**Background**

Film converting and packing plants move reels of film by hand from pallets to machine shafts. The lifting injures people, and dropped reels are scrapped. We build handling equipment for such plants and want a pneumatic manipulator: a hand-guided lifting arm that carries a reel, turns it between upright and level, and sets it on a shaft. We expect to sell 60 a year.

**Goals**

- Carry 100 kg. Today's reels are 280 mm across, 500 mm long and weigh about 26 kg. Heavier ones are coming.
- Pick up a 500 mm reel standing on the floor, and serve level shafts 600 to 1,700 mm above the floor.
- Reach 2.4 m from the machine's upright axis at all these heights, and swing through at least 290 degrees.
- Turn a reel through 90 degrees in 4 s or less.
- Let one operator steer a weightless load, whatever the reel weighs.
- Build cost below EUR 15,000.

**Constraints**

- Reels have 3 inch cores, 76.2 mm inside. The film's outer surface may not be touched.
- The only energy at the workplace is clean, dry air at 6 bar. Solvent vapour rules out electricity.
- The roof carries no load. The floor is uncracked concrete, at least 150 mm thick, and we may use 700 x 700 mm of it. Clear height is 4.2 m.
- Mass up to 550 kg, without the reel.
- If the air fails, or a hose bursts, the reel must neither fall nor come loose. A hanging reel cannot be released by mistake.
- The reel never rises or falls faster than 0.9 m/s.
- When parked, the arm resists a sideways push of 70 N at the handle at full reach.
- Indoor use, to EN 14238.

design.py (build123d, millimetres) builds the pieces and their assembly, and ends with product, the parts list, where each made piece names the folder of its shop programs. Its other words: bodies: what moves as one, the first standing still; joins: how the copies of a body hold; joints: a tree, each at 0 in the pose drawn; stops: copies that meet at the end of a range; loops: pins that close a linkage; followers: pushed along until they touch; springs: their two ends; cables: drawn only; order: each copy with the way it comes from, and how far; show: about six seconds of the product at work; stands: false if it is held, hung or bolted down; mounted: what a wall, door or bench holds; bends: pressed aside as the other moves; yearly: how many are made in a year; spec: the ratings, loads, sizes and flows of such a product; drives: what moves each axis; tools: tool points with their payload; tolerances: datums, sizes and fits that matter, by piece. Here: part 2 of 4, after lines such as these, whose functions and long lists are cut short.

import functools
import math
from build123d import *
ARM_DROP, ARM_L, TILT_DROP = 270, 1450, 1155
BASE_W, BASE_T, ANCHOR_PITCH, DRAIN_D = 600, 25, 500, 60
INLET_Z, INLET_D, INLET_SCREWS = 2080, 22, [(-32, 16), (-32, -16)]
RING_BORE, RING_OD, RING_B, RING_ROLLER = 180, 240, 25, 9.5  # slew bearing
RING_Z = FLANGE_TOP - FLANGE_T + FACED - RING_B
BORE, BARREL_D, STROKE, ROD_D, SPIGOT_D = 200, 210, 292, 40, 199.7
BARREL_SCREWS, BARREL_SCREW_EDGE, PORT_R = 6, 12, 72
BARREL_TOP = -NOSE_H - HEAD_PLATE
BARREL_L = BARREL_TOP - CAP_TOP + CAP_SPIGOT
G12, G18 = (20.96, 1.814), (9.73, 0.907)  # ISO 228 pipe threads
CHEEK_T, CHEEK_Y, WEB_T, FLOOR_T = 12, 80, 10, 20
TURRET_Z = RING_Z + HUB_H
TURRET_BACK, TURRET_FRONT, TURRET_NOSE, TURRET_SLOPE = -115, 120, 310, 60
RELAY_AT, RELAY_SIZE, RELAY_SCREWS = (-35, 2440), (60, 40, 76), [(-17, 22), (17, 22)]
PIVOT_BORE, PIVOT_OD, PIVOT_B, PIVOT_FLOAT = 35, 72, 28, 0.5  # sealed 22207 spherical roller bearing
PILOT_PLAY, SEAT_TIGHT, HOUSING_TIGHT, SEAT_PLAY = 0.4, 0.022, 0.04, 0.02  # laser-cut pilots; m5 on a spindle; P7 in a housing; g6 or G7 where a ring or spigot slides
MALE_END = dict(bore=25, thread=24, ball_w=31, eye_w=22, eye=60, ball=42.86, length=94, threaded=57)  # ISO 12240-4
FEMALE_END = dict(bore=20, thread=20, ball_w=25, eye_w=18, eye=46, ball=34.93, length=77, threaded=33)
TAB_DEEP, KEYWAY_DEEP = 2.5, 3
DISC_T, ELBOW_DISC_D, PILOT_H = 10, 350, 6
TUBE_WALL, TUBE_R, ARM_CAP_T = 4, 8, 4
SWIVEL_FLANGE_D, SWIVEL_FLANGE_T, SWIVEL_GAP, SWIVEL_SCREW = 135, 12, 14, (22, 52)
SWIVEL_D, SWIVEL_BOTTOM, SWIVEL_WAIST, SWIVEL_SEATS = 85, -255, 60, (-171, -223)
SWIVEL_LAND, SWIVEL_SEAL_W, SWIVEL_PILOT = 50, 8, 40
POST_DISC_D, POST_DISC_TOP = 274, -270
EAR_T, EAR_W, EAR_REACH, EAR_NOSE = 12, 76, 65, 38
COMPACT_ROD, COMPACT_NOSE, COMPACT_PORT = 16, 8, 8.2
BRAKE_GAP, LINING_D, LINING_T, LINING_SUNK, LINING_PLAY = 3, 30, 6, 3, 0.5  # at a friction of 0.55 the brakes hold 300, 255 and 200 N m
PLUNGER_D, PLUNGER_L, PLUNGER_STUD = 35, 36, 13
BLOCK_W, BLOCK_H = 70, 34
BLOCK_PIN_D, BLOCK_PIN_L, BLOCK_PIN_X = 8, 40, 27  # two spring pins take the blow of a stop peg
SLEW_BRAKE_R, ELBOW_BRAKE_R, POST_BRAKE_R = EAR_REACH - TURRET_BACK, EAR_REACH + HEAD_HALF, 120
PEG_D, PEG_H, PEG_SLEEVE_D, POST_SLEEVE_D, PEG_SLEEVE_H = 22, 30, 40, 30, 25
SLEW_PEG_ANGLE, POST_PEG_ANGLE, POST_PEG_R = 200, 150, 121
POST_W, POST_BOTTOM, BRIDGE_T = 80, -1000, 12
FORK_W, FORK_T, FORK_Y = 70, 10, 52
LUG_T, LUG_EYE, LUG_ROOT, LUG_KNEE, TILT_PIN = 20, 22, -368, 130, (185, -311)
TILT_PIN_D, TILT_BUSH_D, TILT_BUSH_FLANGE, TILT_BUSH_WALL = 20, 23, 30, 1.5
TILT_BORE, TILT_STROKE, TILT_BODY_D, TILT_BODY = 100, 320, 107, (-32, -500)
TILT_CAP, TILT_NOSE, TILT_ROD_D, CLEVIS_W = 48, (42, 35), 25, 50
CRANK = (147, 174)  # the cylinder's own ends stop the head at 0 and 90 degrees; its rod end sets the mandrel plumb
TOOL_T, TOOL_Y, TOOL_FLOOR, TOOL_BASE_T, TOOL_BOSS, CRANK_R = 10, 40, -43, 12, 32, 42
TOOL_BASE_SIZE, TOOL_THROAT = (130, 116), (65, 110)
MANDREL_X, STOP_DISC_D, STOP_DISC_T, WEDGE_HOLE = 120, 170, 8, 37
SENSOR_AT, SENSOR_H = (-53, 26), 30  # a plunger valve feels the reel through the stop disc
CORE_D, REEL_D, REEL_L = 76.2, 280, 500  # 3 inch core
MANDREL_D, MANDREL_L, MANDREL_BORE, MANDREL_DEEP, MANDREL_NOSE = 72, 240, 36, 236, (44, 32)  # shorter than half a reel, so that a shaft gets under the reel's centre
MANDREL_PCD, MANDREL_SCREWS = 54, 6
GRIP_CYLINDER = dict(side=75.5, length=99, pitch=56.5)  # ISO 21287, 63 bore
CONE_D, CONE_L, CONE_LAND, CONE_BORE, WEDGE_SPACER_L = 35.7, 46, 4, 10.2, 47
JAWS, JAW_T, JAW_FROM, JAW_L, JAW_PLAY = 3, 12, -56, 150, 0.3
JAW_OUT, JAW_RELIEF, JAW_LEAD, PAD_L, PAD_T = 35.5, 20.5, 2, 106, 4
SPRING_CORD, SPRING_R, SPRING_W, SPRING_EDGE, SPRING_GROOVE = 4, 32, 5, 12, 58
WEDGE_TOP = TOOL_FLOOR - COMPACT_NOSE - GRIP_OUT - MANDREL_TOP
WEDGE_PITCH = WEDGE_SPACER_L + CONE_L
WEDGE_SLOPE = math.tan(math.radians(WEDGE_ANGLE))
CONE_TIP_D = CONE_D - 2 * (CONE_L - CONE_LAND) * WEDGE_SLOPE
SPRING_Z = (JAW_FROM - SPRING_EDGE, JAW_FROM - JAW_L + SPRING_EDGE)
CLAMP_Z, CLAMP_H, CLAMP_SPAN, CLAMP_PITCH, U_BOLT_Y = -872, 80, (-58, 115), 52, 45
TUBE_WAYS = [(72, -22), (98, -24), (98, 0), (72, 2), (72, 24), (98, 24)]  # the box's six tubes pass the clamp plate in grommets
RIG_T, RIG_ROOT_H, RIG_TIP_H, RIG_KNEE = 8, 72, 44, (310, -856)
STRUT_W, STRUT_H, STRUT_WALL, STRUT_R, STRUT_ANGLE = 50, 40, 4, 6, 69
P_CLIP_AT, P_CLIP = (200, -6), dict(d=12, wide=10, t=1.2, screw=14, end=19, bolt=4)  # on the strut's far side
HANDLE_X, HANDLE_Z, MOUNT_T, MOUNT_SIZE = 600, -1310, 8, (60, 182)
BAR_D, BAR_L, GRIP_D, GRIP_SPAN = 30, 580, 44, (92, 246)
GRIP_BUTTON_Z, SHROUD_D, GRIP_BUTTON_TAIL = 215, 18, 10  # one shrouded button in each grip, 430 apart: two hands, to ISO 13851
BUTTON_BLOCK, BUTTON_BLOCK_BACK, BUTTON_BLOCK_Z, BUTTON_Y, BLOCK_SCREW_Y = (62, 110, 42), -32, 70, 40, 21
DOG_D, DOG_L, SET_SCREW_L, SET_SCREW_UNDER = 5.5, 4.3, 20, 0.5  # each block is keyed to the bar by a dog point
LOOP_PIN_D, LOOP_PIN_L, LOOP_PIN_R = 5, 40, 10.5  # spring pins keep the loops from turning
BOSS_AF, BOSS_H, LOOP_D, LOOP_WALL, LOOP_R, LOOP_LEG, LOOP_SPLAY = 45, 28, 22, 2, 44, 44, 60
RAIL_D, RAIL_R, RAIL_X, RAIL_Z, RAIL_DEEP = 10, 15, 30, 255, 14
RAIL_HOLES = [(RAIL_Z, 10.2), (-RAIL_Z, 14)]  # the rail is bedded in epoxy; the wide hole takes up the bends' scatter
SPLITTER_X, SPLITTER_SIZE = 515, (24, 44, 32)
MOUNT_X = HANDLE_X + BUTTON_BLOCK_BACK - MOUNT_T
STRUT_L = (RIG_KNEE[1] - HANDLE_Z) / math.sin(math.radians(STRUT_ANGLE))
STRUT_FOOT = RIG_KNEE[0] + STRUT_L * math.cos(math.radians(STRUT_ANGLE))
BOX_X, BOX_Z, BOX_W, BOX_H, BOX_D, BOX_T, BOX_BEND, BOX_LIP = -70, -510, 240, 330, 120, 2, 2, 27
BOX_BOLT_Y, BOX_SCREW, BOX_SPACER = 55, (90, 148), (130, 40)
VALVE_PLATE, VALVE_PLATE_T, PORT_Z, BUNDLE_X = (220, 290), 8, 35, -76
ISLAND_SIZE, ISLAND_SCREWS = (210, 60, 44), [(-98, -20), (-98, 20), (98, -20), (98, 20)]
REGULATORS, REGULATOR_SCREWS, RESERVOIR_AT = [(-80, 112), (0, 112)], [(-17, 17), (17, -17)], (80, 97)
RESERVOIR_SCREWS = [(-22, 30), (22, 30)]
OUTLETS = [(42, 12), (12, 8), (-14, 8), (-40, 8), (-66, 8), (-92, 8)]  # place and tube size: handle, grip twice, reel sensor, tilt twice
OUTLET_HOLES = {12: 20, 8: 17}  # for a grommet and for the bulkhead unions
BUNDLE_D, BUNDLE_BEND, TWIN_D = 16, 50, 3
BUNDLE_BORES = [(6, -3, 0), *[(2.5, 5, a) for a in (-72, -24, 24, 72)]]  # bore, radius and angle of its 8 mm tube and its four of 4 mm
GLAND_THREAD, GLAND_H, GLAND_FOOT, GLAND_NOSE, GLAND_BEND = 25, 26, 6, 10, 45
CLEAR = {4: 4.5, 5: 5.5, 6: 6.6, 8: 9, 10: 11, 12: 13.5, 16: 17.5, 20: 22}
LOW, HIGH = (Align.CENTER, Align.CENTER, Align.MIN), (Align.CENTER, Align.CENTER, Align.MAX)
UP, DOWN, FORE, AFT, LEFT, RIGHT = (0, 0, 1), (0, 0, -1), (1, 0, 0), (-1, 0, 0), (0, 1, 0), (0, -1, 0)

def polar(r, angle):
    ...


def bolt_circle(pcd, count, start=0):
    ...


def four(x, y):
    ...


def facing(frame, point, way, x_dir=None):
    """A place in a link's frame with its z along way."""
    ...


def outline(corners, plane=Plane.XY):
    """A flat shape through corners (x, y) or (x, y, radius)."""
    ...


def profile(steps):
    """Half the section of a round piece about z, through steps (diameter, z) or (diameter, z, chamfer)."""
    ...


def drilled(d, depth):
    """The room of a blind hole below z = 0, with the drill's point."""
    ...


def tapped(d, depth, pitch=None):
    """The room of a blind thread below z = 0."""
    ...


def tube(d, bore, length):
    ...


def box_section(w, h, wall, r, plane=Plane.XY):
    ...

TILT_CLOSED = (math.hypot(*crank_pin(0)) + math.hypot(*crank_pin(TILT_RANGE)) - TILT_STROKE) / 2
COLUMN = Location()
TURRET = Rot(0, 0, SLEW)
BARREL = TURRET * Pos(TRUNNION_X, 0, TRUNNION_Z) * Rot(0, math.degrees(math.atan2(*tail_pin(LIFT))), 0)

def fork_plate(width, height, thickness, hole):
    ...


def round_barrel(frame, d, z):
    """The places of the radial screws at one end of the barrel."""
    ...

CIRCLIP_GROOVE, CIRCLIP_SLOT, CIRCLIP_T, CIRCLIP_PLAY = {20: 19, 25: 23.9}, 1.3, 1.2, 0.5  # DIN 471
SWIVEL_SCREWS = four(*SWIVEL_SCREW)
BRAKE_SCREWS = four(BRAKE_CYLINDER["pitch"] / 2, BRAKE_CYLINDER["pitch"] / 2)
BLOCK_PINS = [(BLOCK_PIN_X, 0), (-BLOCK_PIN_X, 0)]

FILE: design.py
def make_brake_ear():
    with BuildPart() as ear:
        extrude(outline([(-EAR_REACH, -EAR_W / 2), (EAR_NOSE, -EAR_W / 2, 10), (EAR_NOSE, EAR_W / 2, 10), (-EAR_REACH, EAR_W / 2)]), EAR_T)
        Hole(PLUNGER_D / 2 + 1.5)
        with Locations(*BRAKE_SCREWS):
            Hole(CLEAR[6] / 2)
        with Locations(*BLOCK_PINS):
            Hole(BLOCK_PIN_D / 2)
    return ear.part


def make_swivel_ear():
    """Takes the swivel's four screws, and reaches out to the post brake."""
    with BuildPart() as ear:
        with BuildSketch():
            Circle(SWIVEL_FLANGE_D / 2)
            add(outline([(0, -EAR_W / 2), (0, EAR_W / 2), (-POST_BRAKE_R - EAR_NOSE, EAR_W / 2, 10), (-POST_BRAKE_R - EAR_NOSE, -EAR_W / 2, 10)]))
        extrude(amount=EAR_T)
        Hole(SWIVEL_D / 2 + 0.6)
        with Locations(*SWIVEL_SCREWS):
            Hole(8 / 2)  # M8
        with Locations(*[(x - POST_BRAKE_R, y) for x, y in BRAKE_SCREWS]):
            Hole(CLEAR[6] / 2)
    return ear.part


def make_brake_block():
    with BuildPart() as block:
        with BuildSketch():
            RectangleRounded(BLOCK_W, BLOCK_W, 3)
        extrude(amount=-BLOCK_H)
        Hole(PLUNGER_D / 2)
        with Locations(*BRAKE_SCREWS):
            add(tapped(6, 21), mode=Mode.SUBTRACT)
        with Locations(*BLOCK_PINS):
            Hole(BLOCK_PIN_D / 2)
    return block.part


def make_brake_plunger():
    d, top, recess = PLUNGER_D - 0.1, PLUNGER_L + PLUNGER_STUD, LINING_D + LINING_PLAY
    with BuildPart() as plunger:
        revolve(profile([(0, LINING_SUNK), (recess, LINING_SUNK), (recess, 0), (d, 0, 0.5), (d, PLUNGER_L, 1), (7.7, PLUNGER_L), (7.7, PLUNGER_L + 3), (10, PLUNGER_L + 3), (10, top, 1), (0, top)]), axis=Axis.Z)  # M10 stud
    return plunger.part


# ================================================================ post and tilt head
POST_TOP = POST_DISC_TOP - DISC_T


def make_post_disc():
    with BuildPart() as disc:
        Cylinder(POST_DISC_D / 2, DISC_T, align=LOW)
        Hole((SWIVEL_PILOT + PILOT_PLAY) / 2)
        with Locations(*SWIVEL_SCREWS):
            Hole(CLEAR[8] / 2)
        with Locations(polar(POST_PEG_R, POST_PEG_ANGLE)):
            Hole((PEG_D + PILOT_PLAY) / 2)
    return disc.part


def make_post_tube():
    with BuildPart() as post:
        extrude(box_section(POST_W, POST_W, TUBE_WALL, TUBE_R), POST_TOP - POST_BOTTOM)
    return post.part


def make_cylinder_lug():
    x, z = TILT_PIN
    with BuildPart() as lug:
        extrude(outline([(POST_W / 2, POST_TOP), (POST_W / 2, LUG_ROOT), (LUG_KNEE, z - LUG_EYE, 20), (x + LUG_EYE, z - LUG_EYE, LUG_EYE - 1), (x + LUG_EYE, z + LUG_EYE, LUG_EYE - 1),
                         (POST_DISC_D / 2, z + LUG_EYE), (POST_DISC_D / 2 - 12, POST_TOP)]), LUG_T)
        with Locations(TILT_PIN):
            Hole(TILT_BUSH_D / 2)
    return lug.part


def make_fork_bridge():
    with BuildPart() as bridge:
        with BuildSketch():
            RectangleRounded(POST_W, 2 * (FORK_Y + FORK_T), 4)
        extrude(amount=BRIDGE_T)
    return bridge.part


def make_fork_plate():
    return fork_plate(FORK_W, TILT_DROP + POST_BOTTOM - BRIDGE_T, FORK_T, TILT_PIN_D)


def make_tilt_plate():
    back, top = CRANK[0] + CRANK_R, CRANK[1] + CRANK_R
    with BuildPart() as plate:
        extrude(outline([(-TOOL_BOSS, TOOL_FLOOR, 30), (back, TOOL_FLOOR), (back, top, 40), (TOOL_THROAT[1], top, 40), (TOOL_THROAT[0], TOOL_BOSS, 40), (-TOOL_BOSS, TOOL_BOSS, 30)]), TOOL_T)
        Hole(TILT_BUSH_D / 2)
        with Locations(CRANK):
            Hole(TILT_PIN_D / 2)
    return plate.part


GRIP_SCREWS = four(GRIP_CYLINDER["pitch"] / 2, GRIP_CYLINDER["pitch"] / 2)
MANDREL_HOLES = bolt_circle(MANDREL_PCD, MANDREL_SCREWS)
SINK_D, SINK_UNDER = 14, 0.3  # for ISO 10642 M6, its head a little under the face


def make_tilt_base():
    """The tilt plates are welded on their outer sides only, so that the grip cylinder seats between them."""
    with BuildPart() as base:
        with BuildSketch():
            RectangleRounded(*TOOL_BASE_SIZE, 6)
        extrude(amount=TOOL_BASE_T)
        Hole(WEDGE_HOLE / 2)
        with Locations(*GRIP_SCREWS):
            Hole(6 / 2)  # M6
        with Locations(SENSOR_AT):
            Hole(12 / 2)  # M12 x 1
        with Locations(*[(*p, TOOL_BASE_T) for p in MANDREL_HOLES]):
            CounterSinkHole(CLEAR[6] / 2, SINK_D / 2, counter_sink_angle=90)
    return base.part


def make_stop_disc():
    with BuildPart() as disc:
        Cylinder(STOP_DISC_D / 2, STOP_DISC_T, align=LOW)
        Hole(WEDGE_HOLE / 2)
        with Locations(*MANDREL_HOLES):
            Hole(CLEAR[6] / 2)
        with Locations(SENSOR_AT):
            Hole(CLEAR[12] / 2)
    return disc.part


# ================================================================ mandrel
JAW_MIDDLE, PAD_BED = JAW_FROM - JAW_L / 2, CORE_D / 2 - PAD_T


def make_mandrel_body():
    tip, taper = MANDREL_NOSE
    grooves = [step for z in SPRING_Z[::-1] for step in ((MANDREL_D, z - SPRING_W / 2), (SPRING_GROOVE, z - SPRING_W / 2), (SPRING_GROOVE, z + SPRING_W / 2), (MANDREL_D, z + SPRING_W / 2))]
    with BuildPart() as body:
        revolve(profile([(0, -MANDREL_L), (tip, -MANDREL_L), (MANDREL_D, taper - MANDREL_L), *grooves, (MANDREL_D, 0, 0.5), (MANDREL_BORE, 0),
                         (MANDREL_BORE, -MANDREL_DEEP), (0, -MANDREL_DEEP)]), axis=Axis.Z)
        for k in range(JAWS):
            with BuildSketch(Plane((0, 0, JAW_MIDDLE), x_dir=UP, z_dir=(*polar(1, 360 * k / JAWS), 0))):
                SlotOverall(JAW_L + JAW_PLAY, JAW_T + JAW_PLAY)
            extrude(amount=MANDREL_D, mode=Mode.SUBTRACT)
        with Locations(*MANDREL_HOLES):
            add(tapped(6, 14), mode=Mode.SUBTRACT)
    return body.part


def make_wedge_cone():
    """Cones and jaws are phosphated and carry an air-drying MoS2 film: grease would get onto the cores."""
    with BuildPart() as cone:
        revolve(profile([(CONE_BORE, -CONE_L), (CONE_D, -CONE_L, 0.5), (CONE_D, CONE_LAND - CONE_L), (CONE_TIP_D, 0), (CONE_BORE, 0)]), axis=Axis.Z)
    return cone.part


def jaw_ramps():
    """Each ramp's upper and lower end, as (z, radius)."""
    ramps = []
    for k in range(2):
        tip = WEDGE_TOP - WEDGE_SPACER_L - k * WEDGE_PITCH
        end = max(tip - (JAW_RELIEF - CONE_TIP_D / 2) / WEDGE_SLOPE, JAW_FROM - JAW_L)
        ramps.append([(z, CONE_TIP_D / 2 + (tip - z) * WEDGE_SLOPE) for z in (tip - JAW_LEAD, end)])
    return ramps


def jaw_corners(stock=0):
    """The jaw's side view: x along the mandrel, y out from its axis. Stock is left on the ramps and ends."""
    top, bottom, out = JAW_FROM + stock, JAW_FROM - JAW_L - stock, JAW_OUT
    (a, b), (c, d) = [[(z, r - stock) for z, r in ramp] for ramp in jaw_ramps()]
    notch = [[(z - SPRING_W / 2, out), (z - SPRING_W / 2, SPRING_R, 1), (z + SPRING_W / 2, SPRING_R, 1), (z + SPRING_W / 2, out)] for z in SPRING_Z]
    bed = [(JAW_MIDDLE + s * (PAD_L + 1) / 2, r) for s, r in ((-1, out), (-1, PAD_BED), (1, PAD_BED), (1, out))]
    return [(top, JAW_RELIEF), (a[0], JAW_RELIEF), a, *([b] if stock else []), (b[0], JAW_RELIEF), (c[0], JAW_RELIEF), c, (bottom, d[1] + stock * WEDGE_SLOPE), (bottom, out), *notch[1], *bed, *notch[0], (top, out)]


def make_jaw():
    with BuildPart() as jaw:
        extrude(outline(jaw_corners()), JAW_T)
        with BuildSketch(Plane.XZ):
            with Locations((JAW_MIDDLE, JAW_T / 2)):
                SlotOverall(JAW_L, JAW_T)  # round ends, like its window
        extrude(amount=CORE_D, both=True, mode=Mode.INTERSECT)
    return jaw.part


def make_jaw_pad():
    """Conductive rubber, bonded into its jaw with conductive adhesive; its edges are pressed into the core."""
    with BuildPart() as pad:
        Box(PAD_L, JAW_T - 1, PAD_T, align=LOW)
    return pad.part


# ================================================================ outrigger and handle
CLAMP_HOLES = four(U_BOLT_Y, CLAMP_PITCH / 2)
BLOCK_SCREWS = [(s * BLOCK_SCREW_Y, t * BUTTON_BLOCK_Z) for t in (1, -1) for s in (1, -1)]


def drilled_plate(size, thickness, corner, *patterns):
    with BuildPart() as plate:
        with BuildSketch():
            RectangleRounded(*size, corner)
        extrude(amount=thickness)
        for points, d in patterns:
            with Locations(*points):
                Hole(d / 2)
    return plate.part


def make_clamp_plate():
    near, far = CLAMP_SPAN
    with BuildPart() as plate:
        extrude(outline([(near, -CLAMP_H / 2, 6), (far, -CLAMP_H / 2, 6), (far, CLAMP_H / 2, 6), (near, CLAMP_H / 2, 6)]), WEB_T)
        with Locations(*CLAMP_HOLES):
            Hole(CLEAR[8] / 2)
        for point, (_, d) in zip(TUBE_WAYS, OUTLETS):
            with Locations(point):
                Hole((d + GROMMET_RIM) / 2)
    return plate.part


def make_outrigger_plate():
    root, (x, top) = POST_W / 2 + WEB_T, RIG_KNEE
    tip, run = x + STRUT_H / 2, RIG_TIP_H / math.tan(math.radians(STRUT_ANGLE))
    with BuildPart() as plate:
        extrude(outline([(root, CLAMP_Z + RIG_ROOT_H / 2), (root, CLAMP_Z - RIG_ROOT_H / 2), (tip + run, top - RIG_TIP_H), (tip, top + 4, 6)]), RIG_T)
    return plate.part


def strut(length, start, end):
    """A length of the outrigger's tube along x, its ends mitred by those angles."""
    lean = [STRUT_H * math.tan(math.radians(a)) for a in (start, end)]
    with BuildPart() as piece:
        extrude(box_section(STRUT_W, STRUT_H, STRUT_WALL, STRUT_R, Plane.YZ.offset(-STRUT_H)), length + 2 * STRUT_H)
        extrude(outline([(-lean[0], -STRUT_H), (length - lean[1], -STRUT_H), (length + lean[1], STRUT_H), (lean[0], STRUT_H)], Plane.XZ), STRUT_W, both=True, mode=Mode.INTERSECT)
    return piece.part


P_CLIP_SCREW = facing(COLUMN, (P_CLIP_AT[0], STRUT_W / 2, P_CLIP_AT[1]), LEFT, DOWN)


def make_outrigger_strut():
    with BuildPart() as piece:
        add(strut(STRUT_L, 0, -STRUT_ANGLE / 2))
        with Locations(P_CLIP_SCREW):
            Hole(4 / 2, 2 * STRUT_WALL)  # M4
    return piece.part


SPLITTER_SCREWS = [(0, -16), (0, 16)]


def make_outrigger_foot():
    with BuildPart() as foot:
        add(strut(MOUNT_X - STRUT_FOOT, STRUT_ANGLE / 2, 0))
        with Locations(*[(SPLITTER_X - STRUT_FOOT, y, STRUT_H / 2) for _, y in SPLITTER_SCREWS]):
            Hole(4 / 2, 2 * STRUT_WALL)  # M4
    return foot.part


def make_handle_mount():
    return drilled_plate(MOUNT_SIZE, MOUNT_T, 6, (BLOCK_SCREWS, 6))  # M6


BUTTON_FRONT = BUTTON_BLOCK_BACK + BUTTON_BLOCK[0]


def make_button_block():
    with BuildPart() as block:
        with Locations((BUTTON_BLOCK_BACK, 0)):
            Box(*BUTTON_BLOCK, align=(Align.MIN, Align.CENTER, Align.CENTER))
        fillet(block.edges().filter_by(Axis.Z), 6)
        Hole(BAR_D / 2 + 0.1)
        with Locations((RAIL_X, 0)):
            Hole(RAIL_D / 2 + 0.1)  # a half-round seat that props the rail
        with Locations(facing(COLUMN, (BUTTON_BLOCK_BACK, 0, 0), AFT)):
            Hole(8 / 2, -BUTTON_BLOCK_BACK)  # M8 set screw
        with Locations(facing(COLUMN, (BUTTON_FRONT, 0, 0), FORE)):
            with Locations((BLOCK_SCREW_Y, 0), (-BLOCK_SCREW_Y, 0)):
                Hole(CLEAR[6] / 2)
            with Locations((BUTTON_Y, 0), (-BUTTON_Y, 0)):
                Hole(14.5 / 2)
                Hole(16 / 2, 14)  # M16 x 1.5, button valves
    return block.part


DOG_HOLES = [facing(COLUMN, (-BAR_D / 2, 0, s * BUTTON_BLOCK_Z), AFT) for s in (1, -1)]
DOG_DEEP = BAR_D / 2 + BUTTON_BLOCK_BACK + SET_SCREW_UNDER + SET_SCREW_L
LOOP_PIN_HOLES = [facing(COLUMN, (-LOOP_PIN_R, 0, s * BAR_L / 2), (0, 0, s)) for s in (1, -1)]
LOOP_PIN_DEEP, BOSS_TURN = LOOP_PIN_L - BOSS_H + 2, 30
GRIP_BUTTON_HOLES = [facing(COLUMN, (0, -BAR_D / 2, s * GRIP_BUTTON_Z), RIGHT, (0, 0, -s)) for s in (1, -1)]


def make_handle_bar():
    with BuildPart() as bar:
        Cylinder(BAR_D / 2, BAR_L)
        with Locations((0, 0, BAR_L / 2), facing(COLUMN, (0, 0, -BAR_L / 2), DOWN)):
            add(tapped(8, 16), mode=Mode.SUBTRACT)
        for z, d in RAIL_HOLES:
            with Locations(facing(COLUMN, (BAR_D / 2, 0, z), FORE)):
                add(drilled(d, RAIL_DEEP + 1), mode=Mode.SUBTRACT)
        with Locations(*DOG_HOLES):
            add(drilled(DOG_D + 0.1, DOG_DEEP), mode=Mode.SUBTRACT)
        with Locations(*LOOP_PIN_HOLES):
            add(drilled(LOOP_PIN_D, LOOP_PIN_DEEP), mode=Mode.SUBTRACT)
        with Locations(*GRIP_BUTTON_HOLES):
            Hole(12 / 2)  # M12 x 1
    return bar.part


def make_loop_boss():
    with BuildPart() as boss:
        with BuildSketch():
            RegularPolygon(BOSS_AF / 2, 6, major_radius=False)
        extrude(amount=BOSS_H / 2, both=True)
        Hole(CLEAR[8] / 2)
        with Locations(polar(LOOP_PIN_R, 180 - BOSS_TURN)):
            Hole(LOOP_PIN_D / 2)
    return boss.part


def bow(d, bore, start, reach, half, radius):
    """A rod or tube bent to a D in the xz plane."""
    with BuildPart() as piece:
        with BuildLine(Plane.XZ) as path:
            FilletPolyline((start, half), (reach, half), (reach, -half), (start, -half), radius=radius)
        with BuildSketch(Plane((start, 0, half), z_dir=FORE)):
            Circle(d / 2)
            if bore:
                Circle(bore / 2, mode=Mode.SUBTRACT)
        sweep(path=path.line)
    return piece.part


LOOP_Z = (BAR_L + BOSS_H) / 2


def make_handle_loop():
    return bow(LOOP_D, LOOP_D - 2 * LOOP_WALL, BOSS_AF / 2, BOSS_AF / 2 + LOOP_LEG + LOOP_R, LOOP_Z, LOOP_R)


def make_handle_rail():
    return bow(RAIL_D, 0, BAR_D / 2 - RAIL_DEEP, RAIL_X, RAIL_Z, RAIL_R)


# ================================================================ control box
BOX_BOLTS, BOX_SCREWS = four(U_BOLT_Y, BOX_BOLT_Y), four(*BOX_SCREW)
BOX_INSIDE_W, BOX_INSIDE_D, GROMMET_RIM, CLINCH_HOLE = BOX_W - 2 * (BOX_T + BOX_BEND), BOX_D - BOX_T, 8, 6.4
VALVE_SCREWS = [*ISLAND_SCREWS, *[(x + u, y + v) for x, y in REGULATORS for u, v in REGULATOR_SCREWS], *[(RESERVOIR_AT[0] + u, RESERVOIR_AT[1] + v) for u, v in RESERVOIR_SCREWS]]


def make_box_spacer():
    with BuildPart() as bar:
        Box(*BOX_SPACER, -BOX_X - POST_W / 2, align=HIGH)
        with Locations((U_BOLT_Y, 0), (-U_BOLT_Y, 0)):
            Hole(CLEAR[8] / 2)
    return bar.part


def make_box_body():
    def line(inset, radius):
        y, back, front = BOX_H / 2 - inset, inset, BOX_INSIDE_D - inset
        return [(BOX_H / 2 - BOX_LIP, front), (y, front, radius), (y, back, radius), (-y, back, radius), (-y, front, radius), (BOX_LIP - BOX_H / 2, front)]

    with BuildPart() as body:
        extrude(outline(line(0, BOX_BEND + BOX_T) + line(BOX_T, BOX_BEND)[::-1], Plane.YZ), BOX_INSIDE_W / 2, both=True)
        with Locations(*BOX_BOLTS):
            Hole(CLEAR[8] / 2, 2 * BOX_T)
        with Locations((BUNDLE_X, 0)):
            Hole(GLAND_THREAD / 2 + 0.5, 2 * BOX_T)
        with Locations(*[(*p, BOX_INSIDE_D) for p in BOX_SCREWS]):
            Hole(CLINCH_HOLE / 2, 2 * BOX_T)
        for x, d in OUTLETS:
            with Locations(facing(COLUMN, (x, -BOX_H / 2, PORT_Z), RIGHT)):
                Hole(OUTLET_HOLES[d] / 2, 2 * BOX_T)
    return body.part


def make_box_cover():
    def line(inset, radius):
        x, front = BOX_W / 2 - inset, BOX_D - inset
        return [(x, 0), (x, front, radius), (-x, front, radius), (-x, 0)]

    with BuildPart() as cover:
        extrude(outline(line(0, BOX_BEND + BOX_T) + line(BOX_T, BOX_BEND)[::-1], Plane.XZ), BOX_H / 2, both=True)
        with Locations(*BOX_SCREWS):
            Hole(CLEAR[6] / 2)  # wide, for the bends' scatter
    return cover.part


def make_valve_plate():
    return drilled_plate(VALVE_PLATE, VALVE_PLATE_T, 6, (BOX_BOLTS, CLEAR[8]), ([(BUNDLE_X, 0)], GLAND_THREAD), (VALVE_SCREWS, 4))  # M25 x 1.5, M4


# ================================================================ standard parts
def hexagon(across, z=0):
    with BuildSketch(Plane.XY.offset(z)) as sketch:
        RegularPolygon(across / 2, 6, major_radius=False)
    return sketch.sketch


@functools.cache
def cap_screw(d, length):
    """ISO 4762."""
    head, key = {4: (7, 3), 5: (8.5, 4), 6: (10, 5), 8: (13, 6), 10: (16, 8), 12: (18, 10), 16: (24, 14)}[d]
    with BuildPart() as screw:
        revolve(profile([(0, -length), (d, -length, min(0.6, 0.12 * d)), (d, 0), (head, 0), (head, d, 0.1 * d), (0, d)]), axis=Axis.Z)
        extrude(hexagon(key, d), -0.55 * d, mode=Mode.SUBTRACT)
    return screw.part


@functools.cache
def button_screw(d, length):
    """ISO 7380."""
    head, high, key = {5: (9.5, 2.75, 3), 6: (10.5, 3.3, 4), 8: (14, 4.4, 5)}[d]
    with BuildPart() as screw:
        with BuildSketch(Plane.XZ):
            with BuildLine():
                Polyline((0.22 * head, high), (0, high), (0, -length), (d / 2 - 0.6, -length), (d / 2, 0.6 - length), (d / 2, 0), (head / 2, 0), (head / 2, 0.15 * high))
                ThreePointArc((head / 2, 0.15 * high), (0.39 * head, 0.65 * high), (0.22 * head, high))
            make_face()
        revolve(axis=Axis.Z)
        extrude(hexagon(key, high), -0.6 * high, mode=Mode.SUBTRACT)
    return screw.part


def countersunk_screw(length):
    """ISO 10642, M6."""
    with BuildPart() as screw:
        revolve(profile([(0, -length), (6, -length, 0.6), (6, -3.72), (13.44, 0), (0, 0)]), axis=Axis.Z)
        extrude(hexagon(4), -2.6, mode=Mode.SUBTRACT)
    return screw.part


def make_set_screw():
    """ISO 4028, M8 with a dog point."""
    with BuildPart() as screw:
        revolve(profile([(0, -SET_SCREW_L), (DOG_D, -SET_SCREW_L), (DOG_D, DOG_L - SET_SCREW_L), (8, DOG_L - SET_SCREW_L, 0.6), (8, 0), (0, 0)]), axis=Axis.Z)
        extrude(hexagon(4), -4, mode=Mode.SUBTRACT)
    return screw.part


def spring_pin(d, length):
    """ISO 8752, as fitted."""
    with BuildPart() as pin:
        revolve(profile([(0.6 * d, -length), (d, -length, 0.1 * d), (d, 0, 0.1 * d), (0.6 * d, 0)]), axis=Axis.Z)
        Box(0.12 * d, d, length, align=(Align.CENTER, Align.MAX, Align.MAX), mode=Mode.SUBTRACT)
    return pin.part


GREASE_NIPPLE_D = 6  # thread, major diameter
GREASE_NIPPLE_DEEP = 5.5  # length of the thread
GREASE_NIPPLE_AF = 7  # hexagon, across flats
GREASE_NIPPLE_BODY = 3  # height of the hexagon
GREASE_NIPPLE_ANGLE = 0  # the head's lean from the thread's axis
GREASE_NIPPLE_Z = 3  # height at which the head's axis leaves the thread's
GREASE_NIPPLE_OUT = 0  # along the head's axis to its foot
GREASE_NIPPLE_HEAD = 6.5  # diameter of the head's bead, which the coupler grips


def make_grease_nipple_nipple():
    lean = math.radians(GREASE_NIPPLE_ANGLE)
    along = (math.sin(lean), 0, math.cos(lean))
    with BuildPart() as nipple:
        Cylinder(GREASE_NIPPLE_D / 2, GREASE_NIPPLE_DEEP, align=(Align.CENTER, Align.CENTER, Align.MAX))
        chamfer(nipple.edges().group_by(Axis.Z)[0], 0.6)
        with BuildSketch():
            RegularPolygon(GREASE_NIPPLE_AF / 2, 6, major_radius=False, rotation=30)  # a flat faces +x
        extrude(amount=GREASE_NIPPLE_BODY)
        with BuildSketch(Plane(origin=(0, 0, GREASE_NIPPLE_Z), x_dir=(along[2], 0, -along[0]), z_dir=(0, -1, 0))):  # half the head
            f = GREASE_NIPPLE_OUT
            Polygon((0, 0), (3, 0), (3, f), (2.45, f + 1.4), (2.45, f + 2.8), (GREASE_NIPPLE_HEAD / 2, f + 3.8), (GREASE_NIPPLE_HEAD / 2, f + 4.9), (1.6, f + 7.5), (0, f + 7.5), align=None)
        revolve(axis=Axis((0, 0, GREASE_NIPPLE_Z), along))
        with Locations(Plane(origin=(0, 0, GREASE_NIPPLE_Z), x_dir=(along[2], 0, -along[0]), z_dir=along).offset(GREASE_NIPPLE_OUT + 7.5)):
            Cylinder(1, 1, mode=Mode.SUBTRACT)
            with Locations((0, 0, -0.9)):
                Sphere(0.9)  # the ball that closes it
        with Locations((0, 0, -GREASE_NIPPLE_DEEP)):
            Cylinder(1.25, GREASE_NIPPLE_DEEP + GREASE_NIPPLE_Z, align=(Align.CENTER, Align.CENTER, Align.MIN), mode=Mode.SUBTRACT)
    return nipple.part


def p_clip(d, wide, t, screw, end, bolt):
    """The screw's hole about the origin, the tube along y."""
    with BuildPart() as clip:
        with BuildSketch(Plane.XZ):
            with Locations((-screw, 0)):
                Rectangle(end, 2 * t, align=(Align.MIN, Align.MIN))
            with Locations((-screw, d / 2 + t)):
                Circle(d / 2 + t)
                Circle(d / 2, mode=Mode.SUBTRACT)
        extrude(amount=wide / 2, both=True)
        Hole(CLEAR[bolt] / 2)
    return clip.part


@functools.cache
def hex_nut(d, across, high, collar=0):
    with BuildPart() as nut:
        extrude(hexagon(across), high)
        revolve(profile([(d, 0), (across, 0), (1.2 * across, 0.08 * across), (1.2 * across, high - 0.08 * across), (across, high), (d, high)]), axis=Axis.Z, mode=Mode.INTERSECT)
        if collar:
            revolve(profile([(d, high), (0.94 * across, high), (0.94 * across, collar, 0.9), (d, collar)]), axis=Axis.Z)
    return nut.part


def slotted_nut(thread, d, high, rim, **_):
    """DIN 981."""
    with BuildPart() as nut:
        revolve(profile([(thread, 0), (rim, 0), (d, 0.25 * high), (d, high), (thread, high)]), axis=Axis.Z)
        with PolarLocations(d / 2, 4):
            Box(2 * TAB_DEEP, 6, 2 * high + 2, mode=Mode.SUBTRACT)
    return nut.part


def tab_washer(thread, d, high, rim, tips, tab, key, **_):
    """DIN 5406: its tongue toward +x, and one of its 13 tabs bent up into the nut."""
    bent = d / 2 - TAB_DEEP + 0.1
    with BuildPart() as washer:
        with BuildSketch():
            Circle(rim / 2)
            with Locations(*[Rot(0, 0, 360 * k / 13) for k in range(1, 13)]):
                Rectangle(tips / 2, 5, align=(Align.MAX, Align.CENTER))
            Rectangle(bent + tab, 5, align=(Align.MAX, Align.CENTER))
            Circle(thread / 2 + 0.05, mode=Mode.SUBTRACT)
            with Locations((thread / 2, 0)):
                Rectangle(2 * TAB_DEEP, key - 0.4)
        extrude(amount=tab)
        with Locations((-bent - tab / 2, 0)):
            Box(tab, 5, high / 2 + tab, align=LOW)
    return washer.part


def make_clinch_nut():
    with BuildPart() as nut:
        revolve(profile([(5, -0.9), (CLINCH_HOLE, -0.9), (CLINCH_HOLE, 0), (8.7, 0), (8.7, 2), (5, 2)]), axis=Axis.Z)
    return nut.part


def u_bolt(length):
    """M8, square; z runs from the inside of its back to the tips."""
    with BuildPart() as bolt:
        with BuildLine(Plane.XZ) as path:
            FilletPolyline((U_BOLT_Y, length), (U_BOLT_Y, -4), (-U_BOLT_Y, -4), (-U_BOLT_Y, length), radius=11)
        with BuildSketch(Plane((U_BOLT_Y, 0, length))):
            Circle(4)
        sweep(path=path.line)
    return bolt.part


@functools.cache
def circlip(d):
    """DIN 471."""
    inner = CIRCLIP_GROOVE[d] / 2
    with BuildPart() as ring:
        with BuildSketch():
            with Locations((0, 0.6)):
                Circle(inner + 2.3)
            Rectangle(12, inner + 4.2, align=(Align.CENTER, Align.MAX))
            Circle(inner + 4.2, mode=Mode.INTERSECT)
            Circle(inner, mode=Mode.SUBTRACT)
            Rectangle(4, 2 * inner, align=(Align.CENTER, Align.MAX), mode=Mode.SUBTRACT)
            with Locations((4, -inner - 1.5), (-4, -inner - 1.5)):
                Circle(1, mode=Mode.SUBTRACT)
        extrude(amount=CIRCLIP_T)
    return ring.part


def o_ring(bore, cord):
    with BuildPart() as ring:
        Torus((bore + cord) / 2, cord / 2)
    return ring.part


def turned(*steps):
    with BuildPart() as piece:
        revolve(profile(steps), axis=Axis.Z)
    return piece.part


def bush(bore, d, length):
    """ISO 3547, at its fitted bore."""
    return turned((bore + 0.05, 0), (d, 0, 0.5), (d, length, 0.5), (bore + 0.05, length))


def make_tilt_bush():
    bore = TILT_PIN_D + 0.05
    return turned((bore, -TOOL_T), (TILT_BUSH_D, -TOOL_T, 0.5), (TILT_BUSH_D, 0), (TILT_BUSH_FLANGE, 0), (TILT_BUSH_FLANGE, TILT_BUSH_WALL), (bore, TILT_BUSH_WALL))


def u_cup(bore, d, high):
    """Its lips face +z, and are drawn as moulded: pressed into bore and groove."""
    return turned(*[(bore + a * (d - bore), b * high) for a, b in ((0.5, 0.55), (0.25, 1), (0.05, 1), (-0.08, 0.82), (0.03, 0), (0.97, 0), (1.08, 0.82), (0.95, 1), (0.75, 1))])


def shaft_seal(bore, d, wide):
    """DIN 3760; its open side faces +z."""
    return turned((d, 0, 0.5), (d, wide, 0.5), (d - 4.5, wide), (d - 4.5, 0.28 * wide), (bore + 6, 0.28 * wide), (bore + 6, 0.95 * wide), (bore + 4, 0.95 * wide), (bore, 0.72 * wide), (bore + 4, 0.28 * wide), (bore + 4, 0))


def end_cover(d, wide):
    return turned((0, 0), (d, 0, 0.5), (d, wide, 0.5), (d - 4, wide), (d - 4, 2), (0, 2))


def grommet(d, hole, wall):
    return turned((d + 0.2, -2), (hole + 4, -2, 0.8), (hole + 4, 0), (hole, 0), (hole, wall), (hole + 4, wall), (hole + 4, wall + 2, 0.8), (d + 0.2, wall + 2))


# ================================================================ bearings
def make_slew_outer_ring():
    p, h, c = (RING_BORE + RING_OD) / 2 + 0.5, 0.707 * RING_ROLLER, RING_B / 2
    groove = [(RING_OD, c - 1), (RING_OD - 2, c - 1), (RING_OD - 2, c + 1), (RING_OD, c + 1)]  # leads the grease to the ring's holes
    return turned((p, 0), (RING_OD, 0, 1.2), *groove, (RING_OD, RING_B, 1.2), (p, RING_B), (p, c + h), (p + 2 * h, c), (p, c - h))


def make_slew_inner_ring():
    p, h, c = (RING_BORE + RING_OD) / 2, 0.707 * RING_ROLLER, RING_B / 2
    return turned((RING_BORE, 0, 1.2), (p - 0.5, 0), (p - 0.5, c - h), (p + 0.4, c - h), (p + 0.4 + 2 * h, c), (p + 0.4, c + h), (p - 0.5, c + h), (p - 0.5, RING_B), (RING_BORE, RING_B, 1.2))


def make_pivot_outer_ring():
    with BuildPart() as ring:
        revolve(profile([(58, 0), (PIVOT_OD, 0, 1), (PIVOT_OD, PIVOT_B, 1), (58, PIVOT_B)]), axis=Axis.Z)
        with Locations((0, 0, PIVOT_B / 2)):
            Sphere(32, mode=Mode.SUBTRACT)
    return ring.part


def make_pivot_inner_ring():
    with BuildPart() as ring:
        with Locations((0, 0, PIVOT_B / 2)):
            Sphere(31.97)
            Cylinder(PIVOT_OD / 2, PIVOT_B - 3, mode=Mode.INTERSECT)
            Cylinder(23, PIVOT_B)
        Hole(PIVOT_BORE / 2)
    return ring.part


def taper_cup(od, cup, angle, apex, **_):
    """The outer ring, its back on z = 0."""
    slope = 2 * math.tan(math.radians(angle))
    return turned((0.08 - apex * slope, 0), (od, 0, 1), (od, cup), (0.08 + (cup - apex) * slope, cup))


def taper_cone(bore, t, b, roller, n, angle, lean, apex, s, **_):
    """The inner ring with its rollers, its back at z = t."""
    half, long = math.radians(angle - lean), 0.68 * b
    low, high = t - 0.87 * b, t - 0.19 * b
    d_low, d_high = [2 * (z - apex) * math.tan(math.radians(lean) - half) + 0.4 for z in (low, high)]
    with BuildPart() as ring:
        revolve(profile([(bore, t - b), (d_low + 0.24 * roller, t - b), (d_low + 0.24 * roller, low), (d_low, low), (d_high, high), (d_high + 0.7 * roller, high), (d_high + 0.7 * roller, t), (bore, t, 1)]), axis=Axis.Z)
        with Locations(*[Rot(0, 0, 360 * k / n) * Pos(0, 0, apex) * Rot(0, lean, 0) * Pos(0, 0, s) for k in range(n)]):
            Cone((s - long / 2) * math.tan(half), (s + long / 2) * math.tan(half), long)
    return ring.part


def rod_end(shank, eye, eye_w, ball, **_):
    """The eye about the origin, its bore along y and its shank down."""
    with BuildPart() as body:
        Cylinder(eye / 2, eye_w, rotation=(90, 0, 0))
        chamfer(body.edges().filter_by(GeomType.CIRCLE), 0.1 * eye_w)
        add(shank)
        Sphere(ball / 2 + 0.03, mode=Mode.SUBTRACT)
    return body.part

def make_rod_end():
    e = MALE_END
    neck = -(e["ball"] + e["eye"]) / 4
    return rod_end(turned((0, -e["length"]), (e["thread"], -e["length"], 1.4), (e["thread"], e["threaded"] - e["length"]), (1.16 * e["thread"], neck), (0, neck)), **e)


def make_tilt_rod_end():
    e = FEMALE_END
    with BuildPart() as shank:
        with Locations((0, 0, -e["length"])):
            Cylinder(27.5 / 2, e["length"] - (e["ball"] + e["eye"]) / 4, align=LOW)
        extrude(hexagon(30, -e["length"]), 10)
        with Locations((0, 0, -e["length"])):
            Hole(e["thread"] / 2, e["threaded"])
    return rod_end(shank.part, **e)


def rod_end_ball(bore, ball, ball_w, **_):
    with BuildPart() as piece:
        Sphere(ball / 2)
        Cylinder(ball, ball_w, mode=Mode.INTERSECT)
        Hole(bore / 2)
    return piece.part


# ================================================================ air parts, bought as units
def compact_cylinder(side, length, pitch):
    """The rear face on z = 0, the rod toward +z, the ports toward +x."""
    cap = 2 * COMPACT_PORT
    with BuildPart() as body:
        for z, wide, high in ((0, side, cap), (cap, side - 0.6, length - 2 * cap), (length - cap, side, cap)):
            with BuildSketch(Plane.XY.offset(z)):
                RectangleRounded(wide, wide, 0.1 * side)
            extrude(amount=high)
        with Locations((0, side / 2, length / 2), (0, -side / 2, length / 2), (-side / 2, 0, length / 2)):
            Box(6, 6, length - 2 * cap, mode=Mode.SUBTRACT)  # sensor grooves
        with Locations(*four(pitch / 2, pitch / 2)):
            Hole(6.8 / 2)
        with Locations(*[facing(COLUMN, (side / 2, 0, z), FORE) for z in (COMPACT_PORT, length - COMPACT_PORT)]):
            Hole(G18[0] / 2, 7.5)
        with Locations((0, 0, length)):
            Hole(COMPACT_ROD / 2 + 0.05, length - cap)
    return body.part


def compact_rod(length, **_):
    top = length + COMPACT_NOSE
    with BuildPart() as rod:
        revolve(profile([(0, 2 * COMPACT_PORT), (COMPACT_ROD, 2 * COMPACT_PORT), (COMPACT_ROD, top, 0.5), (10, top), (10, top - 16), (0, top - 16)]), axis=Axis.Z)
        with Locations((11.5, 0, top), (-11.5, 0, top)):
            Box(10, COMPACT_ROD, COMPACT_NOSE - 1, align=HIGH, mode=Mode.SUBTRACT)  # spanner flats
    return rod.part


TILT_PORTS = (TILT_BODY[0] - TILT_CAP / 2, TILT_BODY[1] + TILT_CAP / 2)
TILT_PORT_Y, TILT_THREAD = TILT_BODY_D / 2 - 3, 45
TILT_ROD_TIP = FEMALE_END["length"] - 30


def make_tilt_cylinder():
    """Round barrel with a rear clevis about the origin, the rod toward -z, G1/2 ports toward +y."""
    (top, bottom), (nose, nose_h), d = TILT_BODY, TILT_NOSE, TILT_BODY_D
    with BuildPart() as body:
        revolve(profile([(TILT_ROD_D + 0.1, bottom - nose_h), (nose, bottom - nose_h, 2), (nose, bottom), (d, bottom, 2), (d, bottom + TILT_CAP, 0.6), (d - 2, bottom + TILT_CAP), (d - 2, top - TILT_CAP),
                         (d, top - TILT_CAP, 0.6), (d, top, 2), (0, top), (0, top - 70), (TILT_BORE, top - 70), (TILT_BORE, bottom + TILT_CAP), (TILT_ROD_D + 0.1, bottom + TILT_CAP)]), axis=Axis.Z)
        for s in (1, -1):
            with BuildSketch(Plane.XZ.offset(s * (LUG_T + 1) / 2)):
                Circle(20)
                Rectangle(40, -top, align=(Align.CENTER, Align.MAX))
                Circle(TILT_PIN_D / 2, mode=Mode.SUBTRACT)
            extrude(amount=s * (CLEVIS_W - LUG_T - 1) / 2)
        with Locations(*[facing(COLUMN, (0, TILT_PORT_Y, z), LEFT) for z in TILT_PORTS]):
            Cylinder(15, 5, align=LOW, mode=Mode.SUBTRACT)
            Hole(G12[0] / 2, 12)
    return body.part


def make_tilt_rod():
    """With its piston; the origin is the middle of the rod end."""
    shoulder, piston = TILT_ROD_TIP + TILT_THREAD, TILT_CLOSED + TILT_BODY[0] - 70
    under = TILT_CLOSED + TILT_BODY[1] + TILT_CAP + TILT_STROKE
    return turned((0, TILT_ROD_TIP), (20, TILT_ROD_TIP, 1), (20, shoulder), (TILT_ROD_D, shoulder), (TILT_ROD_D, under), (TILT_BORE - 0.2, under), (TILT_BORE - 0.2, piston), (0, piston))


def air_elbow(thread, deep, across, high, reach, tube_d, knob=0):
    """A push-in elbow on z = 0 with its tube toward +x; the knob sets a throttle."""
    passage = min(2.5, tube_d / 2 - 0.5)
    with BuildPart() as elbow:
        extrude(hexagon(across), 5)
        Cylinder(thread / 2, deep, align=HIGH)
        Cylinder(0.48 * across, high + 0.6 * tube_d + 3, align=LOW)
        if knob:
            Cylinder(6, high + knob, align=LOW)
        with Locations(facing(COLUMN, (reach, 0, high), FORE)):
            Cylinder(tube_d / 2 + 2.5, reach, align=HIGH)
            Hole(tube_d / 2 + 0.1, reach - 4)
            Cylinder(passage, reach + 1, align=HIGH, mode=Mode.SUBTRACT)
        with Locations((0, 0, high + 1)):
            Cylinder(2.2, high + deep + 1, align=HIGH, mode=Mode.SUBTRACT)
    return elbow.part


PUSH_IN, BRAKE_ELBOW, THROTTLE = (14, 23), (12, 18), (18, 32)  # height of the tube's axis, reach of its mouth


def make_push_in_elbow():
    return air_elbow(G18[0], 6, 14, *PUSH_IN, 8)


def make_brake_elbow():
    return air_elbow(G18[0], 6, 14, *BRAKE_ELBOW, 4)


def make_throttle_elbow():
    return air_elbow(G12[0], 10, 24, *THROTTLE, 8, knob=22)


FUSE_H, BLOCKING_H, BLOCKING_PILOT = 45, 58, facing(COLUMN, (0, 22, 28), LEFT)


def make_hose_break_valve():
    with BuildPart() as valve:
        extrude(hexagon(27), FUSE_H)
        revolve(profile([(0, -12), (G12[0], -12, 1), (G12[0], 0), (0, 0)]), axis=Axis.Z)
        Hole(4.5)
        with Locations((0, 0, FUSE_H)):
            Hole(G12[0] / 2, 15)
    return valve.part


def make_blocking_valve():
    with BuildPart() as valve:
        extrude(hexagon(27), 14)
        revolve(profile([(0, -12), (G12[0], -12, 1), (G12[0], 0), (26, 0), (26, BLOCKING_H - 16), (19, BLOCKING_H - 16), (19, BLOCKING_H, 1), (0, BLOCKING_H)]), axis=Axis.Z)
        Hole(4.5)
        with Locations((0, 0, BLOCKING_H)):
            Hole(6.1, 16)
        with Locations(BLOCKING_PILOT):
            Cylinder(5, 11, align=HIGH)
            Hole(2.1, SOCKET + 0.5)
    return valve.part


def make_silencer():
    with BuildPart() as silencer:
        extrude(hexagon(24), 6)
        revolve(profile([(0, -11), (G12[0], -11, 1), (G12[0], 0), (21, 0), (15, 32), (6, 32), (6, 42, 0.5), (0, 42)]), axis=Axis.Z)
        extrude(hexagon(10, 32), 4)  # locks the throttle's screw
        with Locations((0, 0, -11)):
            Cylinder(6.5, 36, align=LOW, mode=Mode.SUBTRACT)
    return silencer.part


OUTLET_IN = -16


def make_service_unit():
    """Lockable shut-off valve, filter, regulator and gauge: z out from the column, x down, the outlet through the wall."""
    with BuildPart() as unit:
        with Locations((-9, 0)):
            Box(62, 46, 3, align=LOW)  # bracket
        with Locations((0, 0, 3)):
            Box(44, 46, 46, align=LOW)
        with Locations((0, 43, 5)):
            Box(40, 40, 42, align=LOW)
        with Locations(facing(COLUMN, (22, 0, 27), FORE)):
            add(turned((0, 0), (40, 0), (40, 70, 10), (10, 70), (10, 82), (0, 82)))  # bowl and drain
        with Locations(facing(COLUMN, (-22, 0, 32), AFT)):
            add(turned((0, 0), (22, 0), (22, 20), (30, 20), (30, 45, 3), (0, 45)))  # regulator knob
        with Locations(facing(COLUMN, (-20, 45, 26), AFT)):
            add(turned((0, 0), (28, 0), (28, 22, 2), (0, 22)))  # shut-off knob
        with Locations((0, 0, 49)):
            add(turned((0, 0), (40, 0), (40, 10, 1), (35, 10), (35, 9), (0, 9)))  # gauge
        Cylinder(INLET_D / 2 - 1.5, -OUTLET_IN, align=HIGH)
        with Locations((0, 0, OUTLET_IN)):
            Hole(6.1, 18)
        with Locations(facing(COLUMN, (0, 63, 26), LEFT)):
            Hole(G12[0] / 2, 14)  # G1/2 inlet
        with Locations(*INLET_SCREWS):
            Hole(CLEAR[5] / 2, 4)
    return unit.part


RELAY_PORTS = [((-15, -8, -38), DOWN, 12), ((15, -8, -38), DOWN, 12), ((-30, -9, 26), AFT, BUNDLE_D), ((-30, 10, 26), AFT, 4), ((0, 10, -38), DOWN, 4)]  # supply, lift cylinder, bundle, slew brake, blocking valve's pilot
RELAY_EXHAUST = (-5, -3, 38)
SOCKET = 8  # how far a tube goes into its port


def port(point, way):
    return facing(COLUMN, point, way)


@functools.cache
def bundle_socket():
    """The room of a multi-tube coupling below z = 0: the wrap's mouth, and a port for each tube."""
    with BuildPart() as room:
        Cylinder(BUNDLE_D / 2 + 0.1, SOCKET + 0.5, align=HIGH)
        for d, r, angle in BUNDLE_BORES:
            with Locations(polar(r, angle)):
                Cylinder(d / 2, 2 * SOCKET, align=HIGH)
    return room.part


@functools.cache
def twin_socket():
    """The room for a valve's supply and signal tubes, side by side along x, below z = 0."""
    with BuildPart() as room:
        with BuildSketch():
            SlotCenterToCenter(TWIN_D, TWIN_D + 0.2)
        extrude(amount=-SOCKET - 0.5)
    return room.part


def make_relay_valve():
    with BuildPart() as valve:
        Box(*RELAY_SIZE)
        chamfer(valve.edges().filter_by(Axis.Z), 1.5)
        for point, way, d in RELAY_PORTS:
            with Locations(port(point, way)):
                if d == BUNDLE_D:
                    add(bundle_socket(), mode=Mode.SUBTRACT)
                else:
                    Hole(d / 2 + 0.1, SOCKET + 0.5)
        with Locations(*[port((x, RELAY_SIZE[1] / 2, z), LEFT) for x, z in RELAY_SCREWS]):
            Hole(6 / 2, 12)
        with Locations(RELAY_EXHAUST):
            Hole(G12[0] / 2, 13)
    return valve.part


PORT_H = PORT_Z - BOX_T - VALVE_PLATE_T
PILOT_PORTS = [x + u for x, _ in REGULATORS for u in (-8, 8)] + [RESERVOIR_AT[0]]
FOOT_T, REGULATOR_W, RESERVOIR_L = 4, 44, 80


def make_valve_island():
    wide, high, deep = ISLAND_SIZE
    with BuildPart() as island:
        Box(wide, high, FOOT_T, align=LOW)
        Box(wide - 26, high, deep, align=LOW)
        with Locations((0, 0, PORT_H)):
            Box(wide - 8, high, 16)
        with Locations((0, 0, deep)):
            with GridLocations(28, 0, 6, 1):
                Box(25, high - 6, 30, align=LOW)  # tilt, grip, brake release, up and down, two-hand and interlock valves
                with Locations((0, 0, 15)):
                    Cylinder(9, high + 20, rotation=(90, 0, 0))  # their pilot heads
        with Locations(*ISLAND_SCREWS):
            Hole(CLEAR[4] / 2, FOOT_T + 1)
        with Locations(*[(x, y, FOOT_T) for x, y in ISLAND_SCREWS]):
            Cylinder(4.5, deep, align=LOW, mode=Mode.SUBTRACT)
        with Locations(port((BUNDLE_X, 0, 0), DOWN)):
            add(bundle_socket(), mode=Mode.SUBTRACT)
        for x, d in OUTLETS:
            with Locations(port((x, -high / 2, PORT_H), RIGHT)):
                Hole(d / 2 + 0.1, SOCKET + 0.5)
        with Locations(*[port((x, high / 2, PORT_H), LEFT) for x in PILOT_PORTS]):
            Hole(2.1, SOCKET + 0.5)
    return island.part


def make_balance_regulator():
    with BuildPart() as regulator:
        Box(REGULATOR_W, REGULATOR_W, 40, align=LOW)
        with Locations(*[(x, y, FOOT_T) for x, y in REGULATOR_SCREWS]):
            Box(10, 10, 40, align=LOW, mode=Mode.SUBTRACT)
            Hole(CLEAR[4] / 2)
        revolve(profile([(0, 40), (34, 40), (22, 62), (12, 62), (12, 72), (28, 72), (28, 90, 2), (0, 90)]), axis=Axis.Z)  # spring bonnet and knob
        with Locations(*[port((x, -REGULATOR_W / 2, PORT_H), RIGHT) for x in (-8, 8)]):
            Hole(2.1, SOCKET + 0.5)
    return regulator.part


def make_pilot_reservoir():
    with BuildPart() as tank:
        with Locations((0, RESERVOIR_SCREWS[0][1])):
            Box(54, 14, FOOT_T, align=LOW)
            Box(14, 14, PORT_H, align=LOW)
        with Locations(port((0, -RESERVOIR_L / 2, PORT_H), LEFT)):
            add(turned((0, 0), (34, 0, 5), (34, RESERVOIR_L, 5), (0, RESERVOIR_L)))
            Hole(2.1, SOCKET + 0.5)
        with Locations(*RESERVOIR_SCREWS):
            Hole(CLEAR[4] / 2, FOOT_T + 1)
    return tank.part


def button_valve(*head):
    """Its M16 x 1.5 neck ends at z = 0, its head faces +z and its twin tube enters from behind."""
    back = -BUTTON_BLOCK[0]
    with BuildPart() as valve:
        extrude(hexagon(20), 4)
        revolve(profile([(0, back), (14, back, 1), (14, -10), (16, -10), (16, 4), (15, 4), *head]), axis=Axis.Z)
        with Locations(port((0, 0, back), DOWN)):
            add(twin_socket(), mode=Mode.SUBTRACT)
    return valve.part


def make_button_valve():
    """Shut at rest. Pressed, it passes air from its supply tube to its signal tube."""
    return button_valve((15, 10, 1.5), (0, 10))


def make_stop_valve():
    """Open at rest. Struck, it latches and vents its signal tube."""
    return button_valve((15, 12), (30, 12, 1), (30, 20, 3), (0, 20))


GRIP_BUTTON_PORT = facing(COLUMN, (GRIP_BUTTON_TAIL / 2, 0, -(BAR_D + GRIP_D) / 2 - 4), FORE, UP)


def make_grip_button():
    """Shut at rest, like the button valves. It passes through the handle bar, and its button lies 2 mm down in a shroud."""
    end, rim = GRIP_BUTTON_PORT.position.Z - 5, (GRIP_D - BAR_D) / 2 + 3
    with BuildPart() as valve:
        revolve(profile([(0, end), (GRIP_BUTTON_TAIL, end, 0.5), (GRIP_BUTTON_TAIL, -20), (12, -20, 0.6), (12, 0), (SHROUD_D, 0), (SHROUD_D, rim, 0.5), (15, rim), (15, rim - 5),
                         (14, rim - 5), (14, rim - 2, 1), (0, rim - 2)]), axis=Axis.Z)
        with Locations(GRIP_BUTTON_PORT):
            add(twin_socket(), mode=Mode.SUBTRACT)
    return valve.part


def make_reel_sensor():
    """A plunger valve with its M12 x 1 neck below z = 0."""
    with BuildPart() as valve:
        extrude(hexagon(17), 6)
        revolve(profile([(0, -TOOL_BASE_T - STOP_DISC_T), (7, -TOOL_BASE_T - STOP_DISC_T, 1), (7, -TOOL_BASE_T), (12, -TOOL_BASE_T, 0.6), (12, 0), (15, 0), (15, SENSOR_H, 1), (0, SENSOR_H)]), axis=Axis.Z)
        with Locations((0, 0, SENSOR_H)):
            Hole(4.1, SOCKET + 0.5)
    return valve.part


SPLITTER_PORTS = [*[port((SPLITTER_SIZE[0] / 2, y, z), FORE) for z in (19, 9) for y in (7, -7)], *[port((-3, 12, z), LEFT) for z in (20, 13)]]  # stop, up, tilt, down, and the two grip buttons


def make_tube_splitter():
    """Shares the multi-tube's supply among the handle's six valves, and takes their signals back."""
    long, wide, high = SPLITTER_SIZE
    with BuildPart() as block:
        Box(long, wide, FOOT_T, align=LOW)
        Box(long, 24, high, align=LOW)
        with Locations(*SPLITTER_SCREWS):
            Hole(CLEAR[4] / 2)
        with Locations(port((0, 0, high), UP)):
            Hole(6.1, SOCKET + 0.5)
        with Locations(*SPLITTER_PORTS):
            add(twin_socket(), mode=Mode.SUBTRACT)
    return block.part


def make_bulkhead_union():
    """For 8 mm tube, its M16 x 1 neck below z = 0."""
    with BuildPart() as union:
        extrude(hexagon(19), 5)
        revolve(profile([(0, -18), (16, -18, 0.6), (16, 16, 1), (13, 16), (13, 19), (0, 19)]), axis=Axis.Z)
        Hole(4.1)
    return union.part


BRANCH_Y, BRANCH_Z = 24, 15


def on_bend(angle):
    """A place on the centre line of a bent fitting."""
    return Pos(-BUNDLE_BEND, 0, GLAND_FOOT) * Rot(0, -angle, 0) * Pos(BUNDLE_BEND, 0, 0)


def swept(d, angle, start):
    """A round bar along a fitting's centre line, from z = start."""
    with BuildPart() as bar:
        with BuildLine() as path:
            if angle:
                foot, middle, end = [on_bend(a).position for a in (0, angle / 2, angle)]
                Line((0, 0, start), foot)
                ThreePointArc(foot, middle, end)
                Line(end, (on_bend(angle) * Pos(0, 0, GLAND_NOSE)).position)
            else:
                Line((0, 0, start), (0, 0, GLAND_H))
        with BuildSketch(Plane.XY.offset(start)):
            Circle(d / 2)
        sweep(path=path.line)
    return bar.part


def gland(angle=0, branch=False):
    """An M25 conduit fitting on z = 0, straight or swept toward -x. One of the bundle's 4 mm tubes leaves by its branch, toward -y."""
    with BuildPart() as fitting:
        extrude(hexagon(30), 5)
        Cylinder(GLAND_THREAD / 2, 8, align=HIGH)
        add(swept(26, angle, 0))
        if branch:
            with Locations(port((0, -BRANCH_Y, BRANCH_Z), RIGHT)):
                Cylinder(4.5, BRANCH_Y - 10, align=HIGH)
                Cylinder(2.1, BRANCH_Y, align=HIGH, mode=Mode.SUBTRACT)
        add(swept(BUNDLE_D + 1, angle, -8), mode=Mode.SUBTRACT)
    return fitting.part


def make_film_reel():
    return turned((CORE_D, -REEL_L), (REEL_D, -REEL_L, 3), (REEL_D, 0, 3), (CORE_D, 0))


def make_tube_plug():
    with BuildPart() as plug:
        with BuildSketch():
            RectangleRounded(STRUT_W, STRUT_H, STRUT_R)
        extrude(amount=3)
        extrude(box_section(STRUT_W - 2 * STRUT_WALL + 0.06, STRUT_H - 2 * STRUT_WALL + 0.06, 1.5, STRUT_R - STRUT_WALL + 0.5), -12)
    return plug.part


def make_vent_plug():
    with BuildPart() as plug:
        extrude(hexagon(13), 4)
        Cylinder(G18[0] / 2, 6, align=HIGH)
        with Locations((0, 0, 2)):
            Hole(2.5, 8)
    return plug.part


def stop_sleeve(d):
    return tube(d, PEG_D - 1, PEG_SLEEVE_H)  # stretched over the peg


def make_hand_grip():
    length = GRIP_SPAN[1] - GRIP_SPAN[0]
    with BuildPart() as grip:
        add(turned((BAR_D - 1, 0), (GRIP_D, 0, 3), (GRIP_D, length, 3), (BAR_D - 1, length)))  # stretched over the bar
        for way, d in ((RIGHT, SHROUD_D + 0.5), (LEFT, 12.5)):
            with Locations(port((0, 0, GRIP_BUTTON_Z - GRIP_SPAN[0]), way)):
                Cylinder(d / 2, GRIP_D, align=LOW, mode=Mode.SUBTRACT)
    return grip.part


# ================================================================ places
def upright(frame, y, x=0, z=0):
    """A plate that stands in a link's xz plane, with its first face at y."""
    return frame * Pos(x, y, z) * Rot(90, 0, 0)


def plates(frame, inner, thickness, x=0, z=0):
    return [upright(frame, inner + thickness, x, z), upright(frame, -inner, x, z)]


def both(frames, y):
    """The left and the right end of each pivot, facing outward."""
    return [facing(frame, (0, s * y, 0), (0, s, 0)) for frame in frames for s in (1, -1)]


def on(frames, points, z=0):
    return [frame * Pos(x, y, z) for frame in frames for x, y in points]


def lifted(frames, z):
    return [frame * Pos(0, 0, z) for frame in frames]


def under(frame, z, x_dir=None):
    return facing(frame, (0, 0, z), DOWN, x_dir)


WASHER_T, ANCHOR_TOP = {8: 1.6, 16: 3, 20: 3}, 55  # the anchors are drawn from the floor up; 125 more is bonded into the concrete
ANCHORS = on([COLUMN], four(ANCHOR_PITCH / 2, ANCHOR_PITCH / 2))
SLEW_RING = TURRET * Pos(0, 0, RING_Z)
TURRET_FOOT = TURRET_Z + FLOOR_T
TURRET_FRONT_AT = TURRET * Pos(TURRET_FRONT, 0, TURRET_FOOT) * Rot(0, -TURRET_SLOPE, 0) * Rot(0, 0, -90)
RELAY = TURRET * Pos(RELAY_AT[0], CHEEK_Y - CHEEK_T - RELAY_SIZE[1] / 2, RELAY_AT[1])
RELAY_SCREWS_AT = [facing(TURRET, (RELAY_AT[0] + x, CHEEK_Y, RELAY_AT[1] + z), LEFT) for x, z in RELAY_SCREWS]
BARREL_SCREWS_AT = [p for z in (BARREL_TOP - BARREL_SCREW_EDGE, BARREL_TOP - BARREL_L + BARREL_SCREW_EDGE) for p in round_barrel(BARREL, BARREL_D, z)]
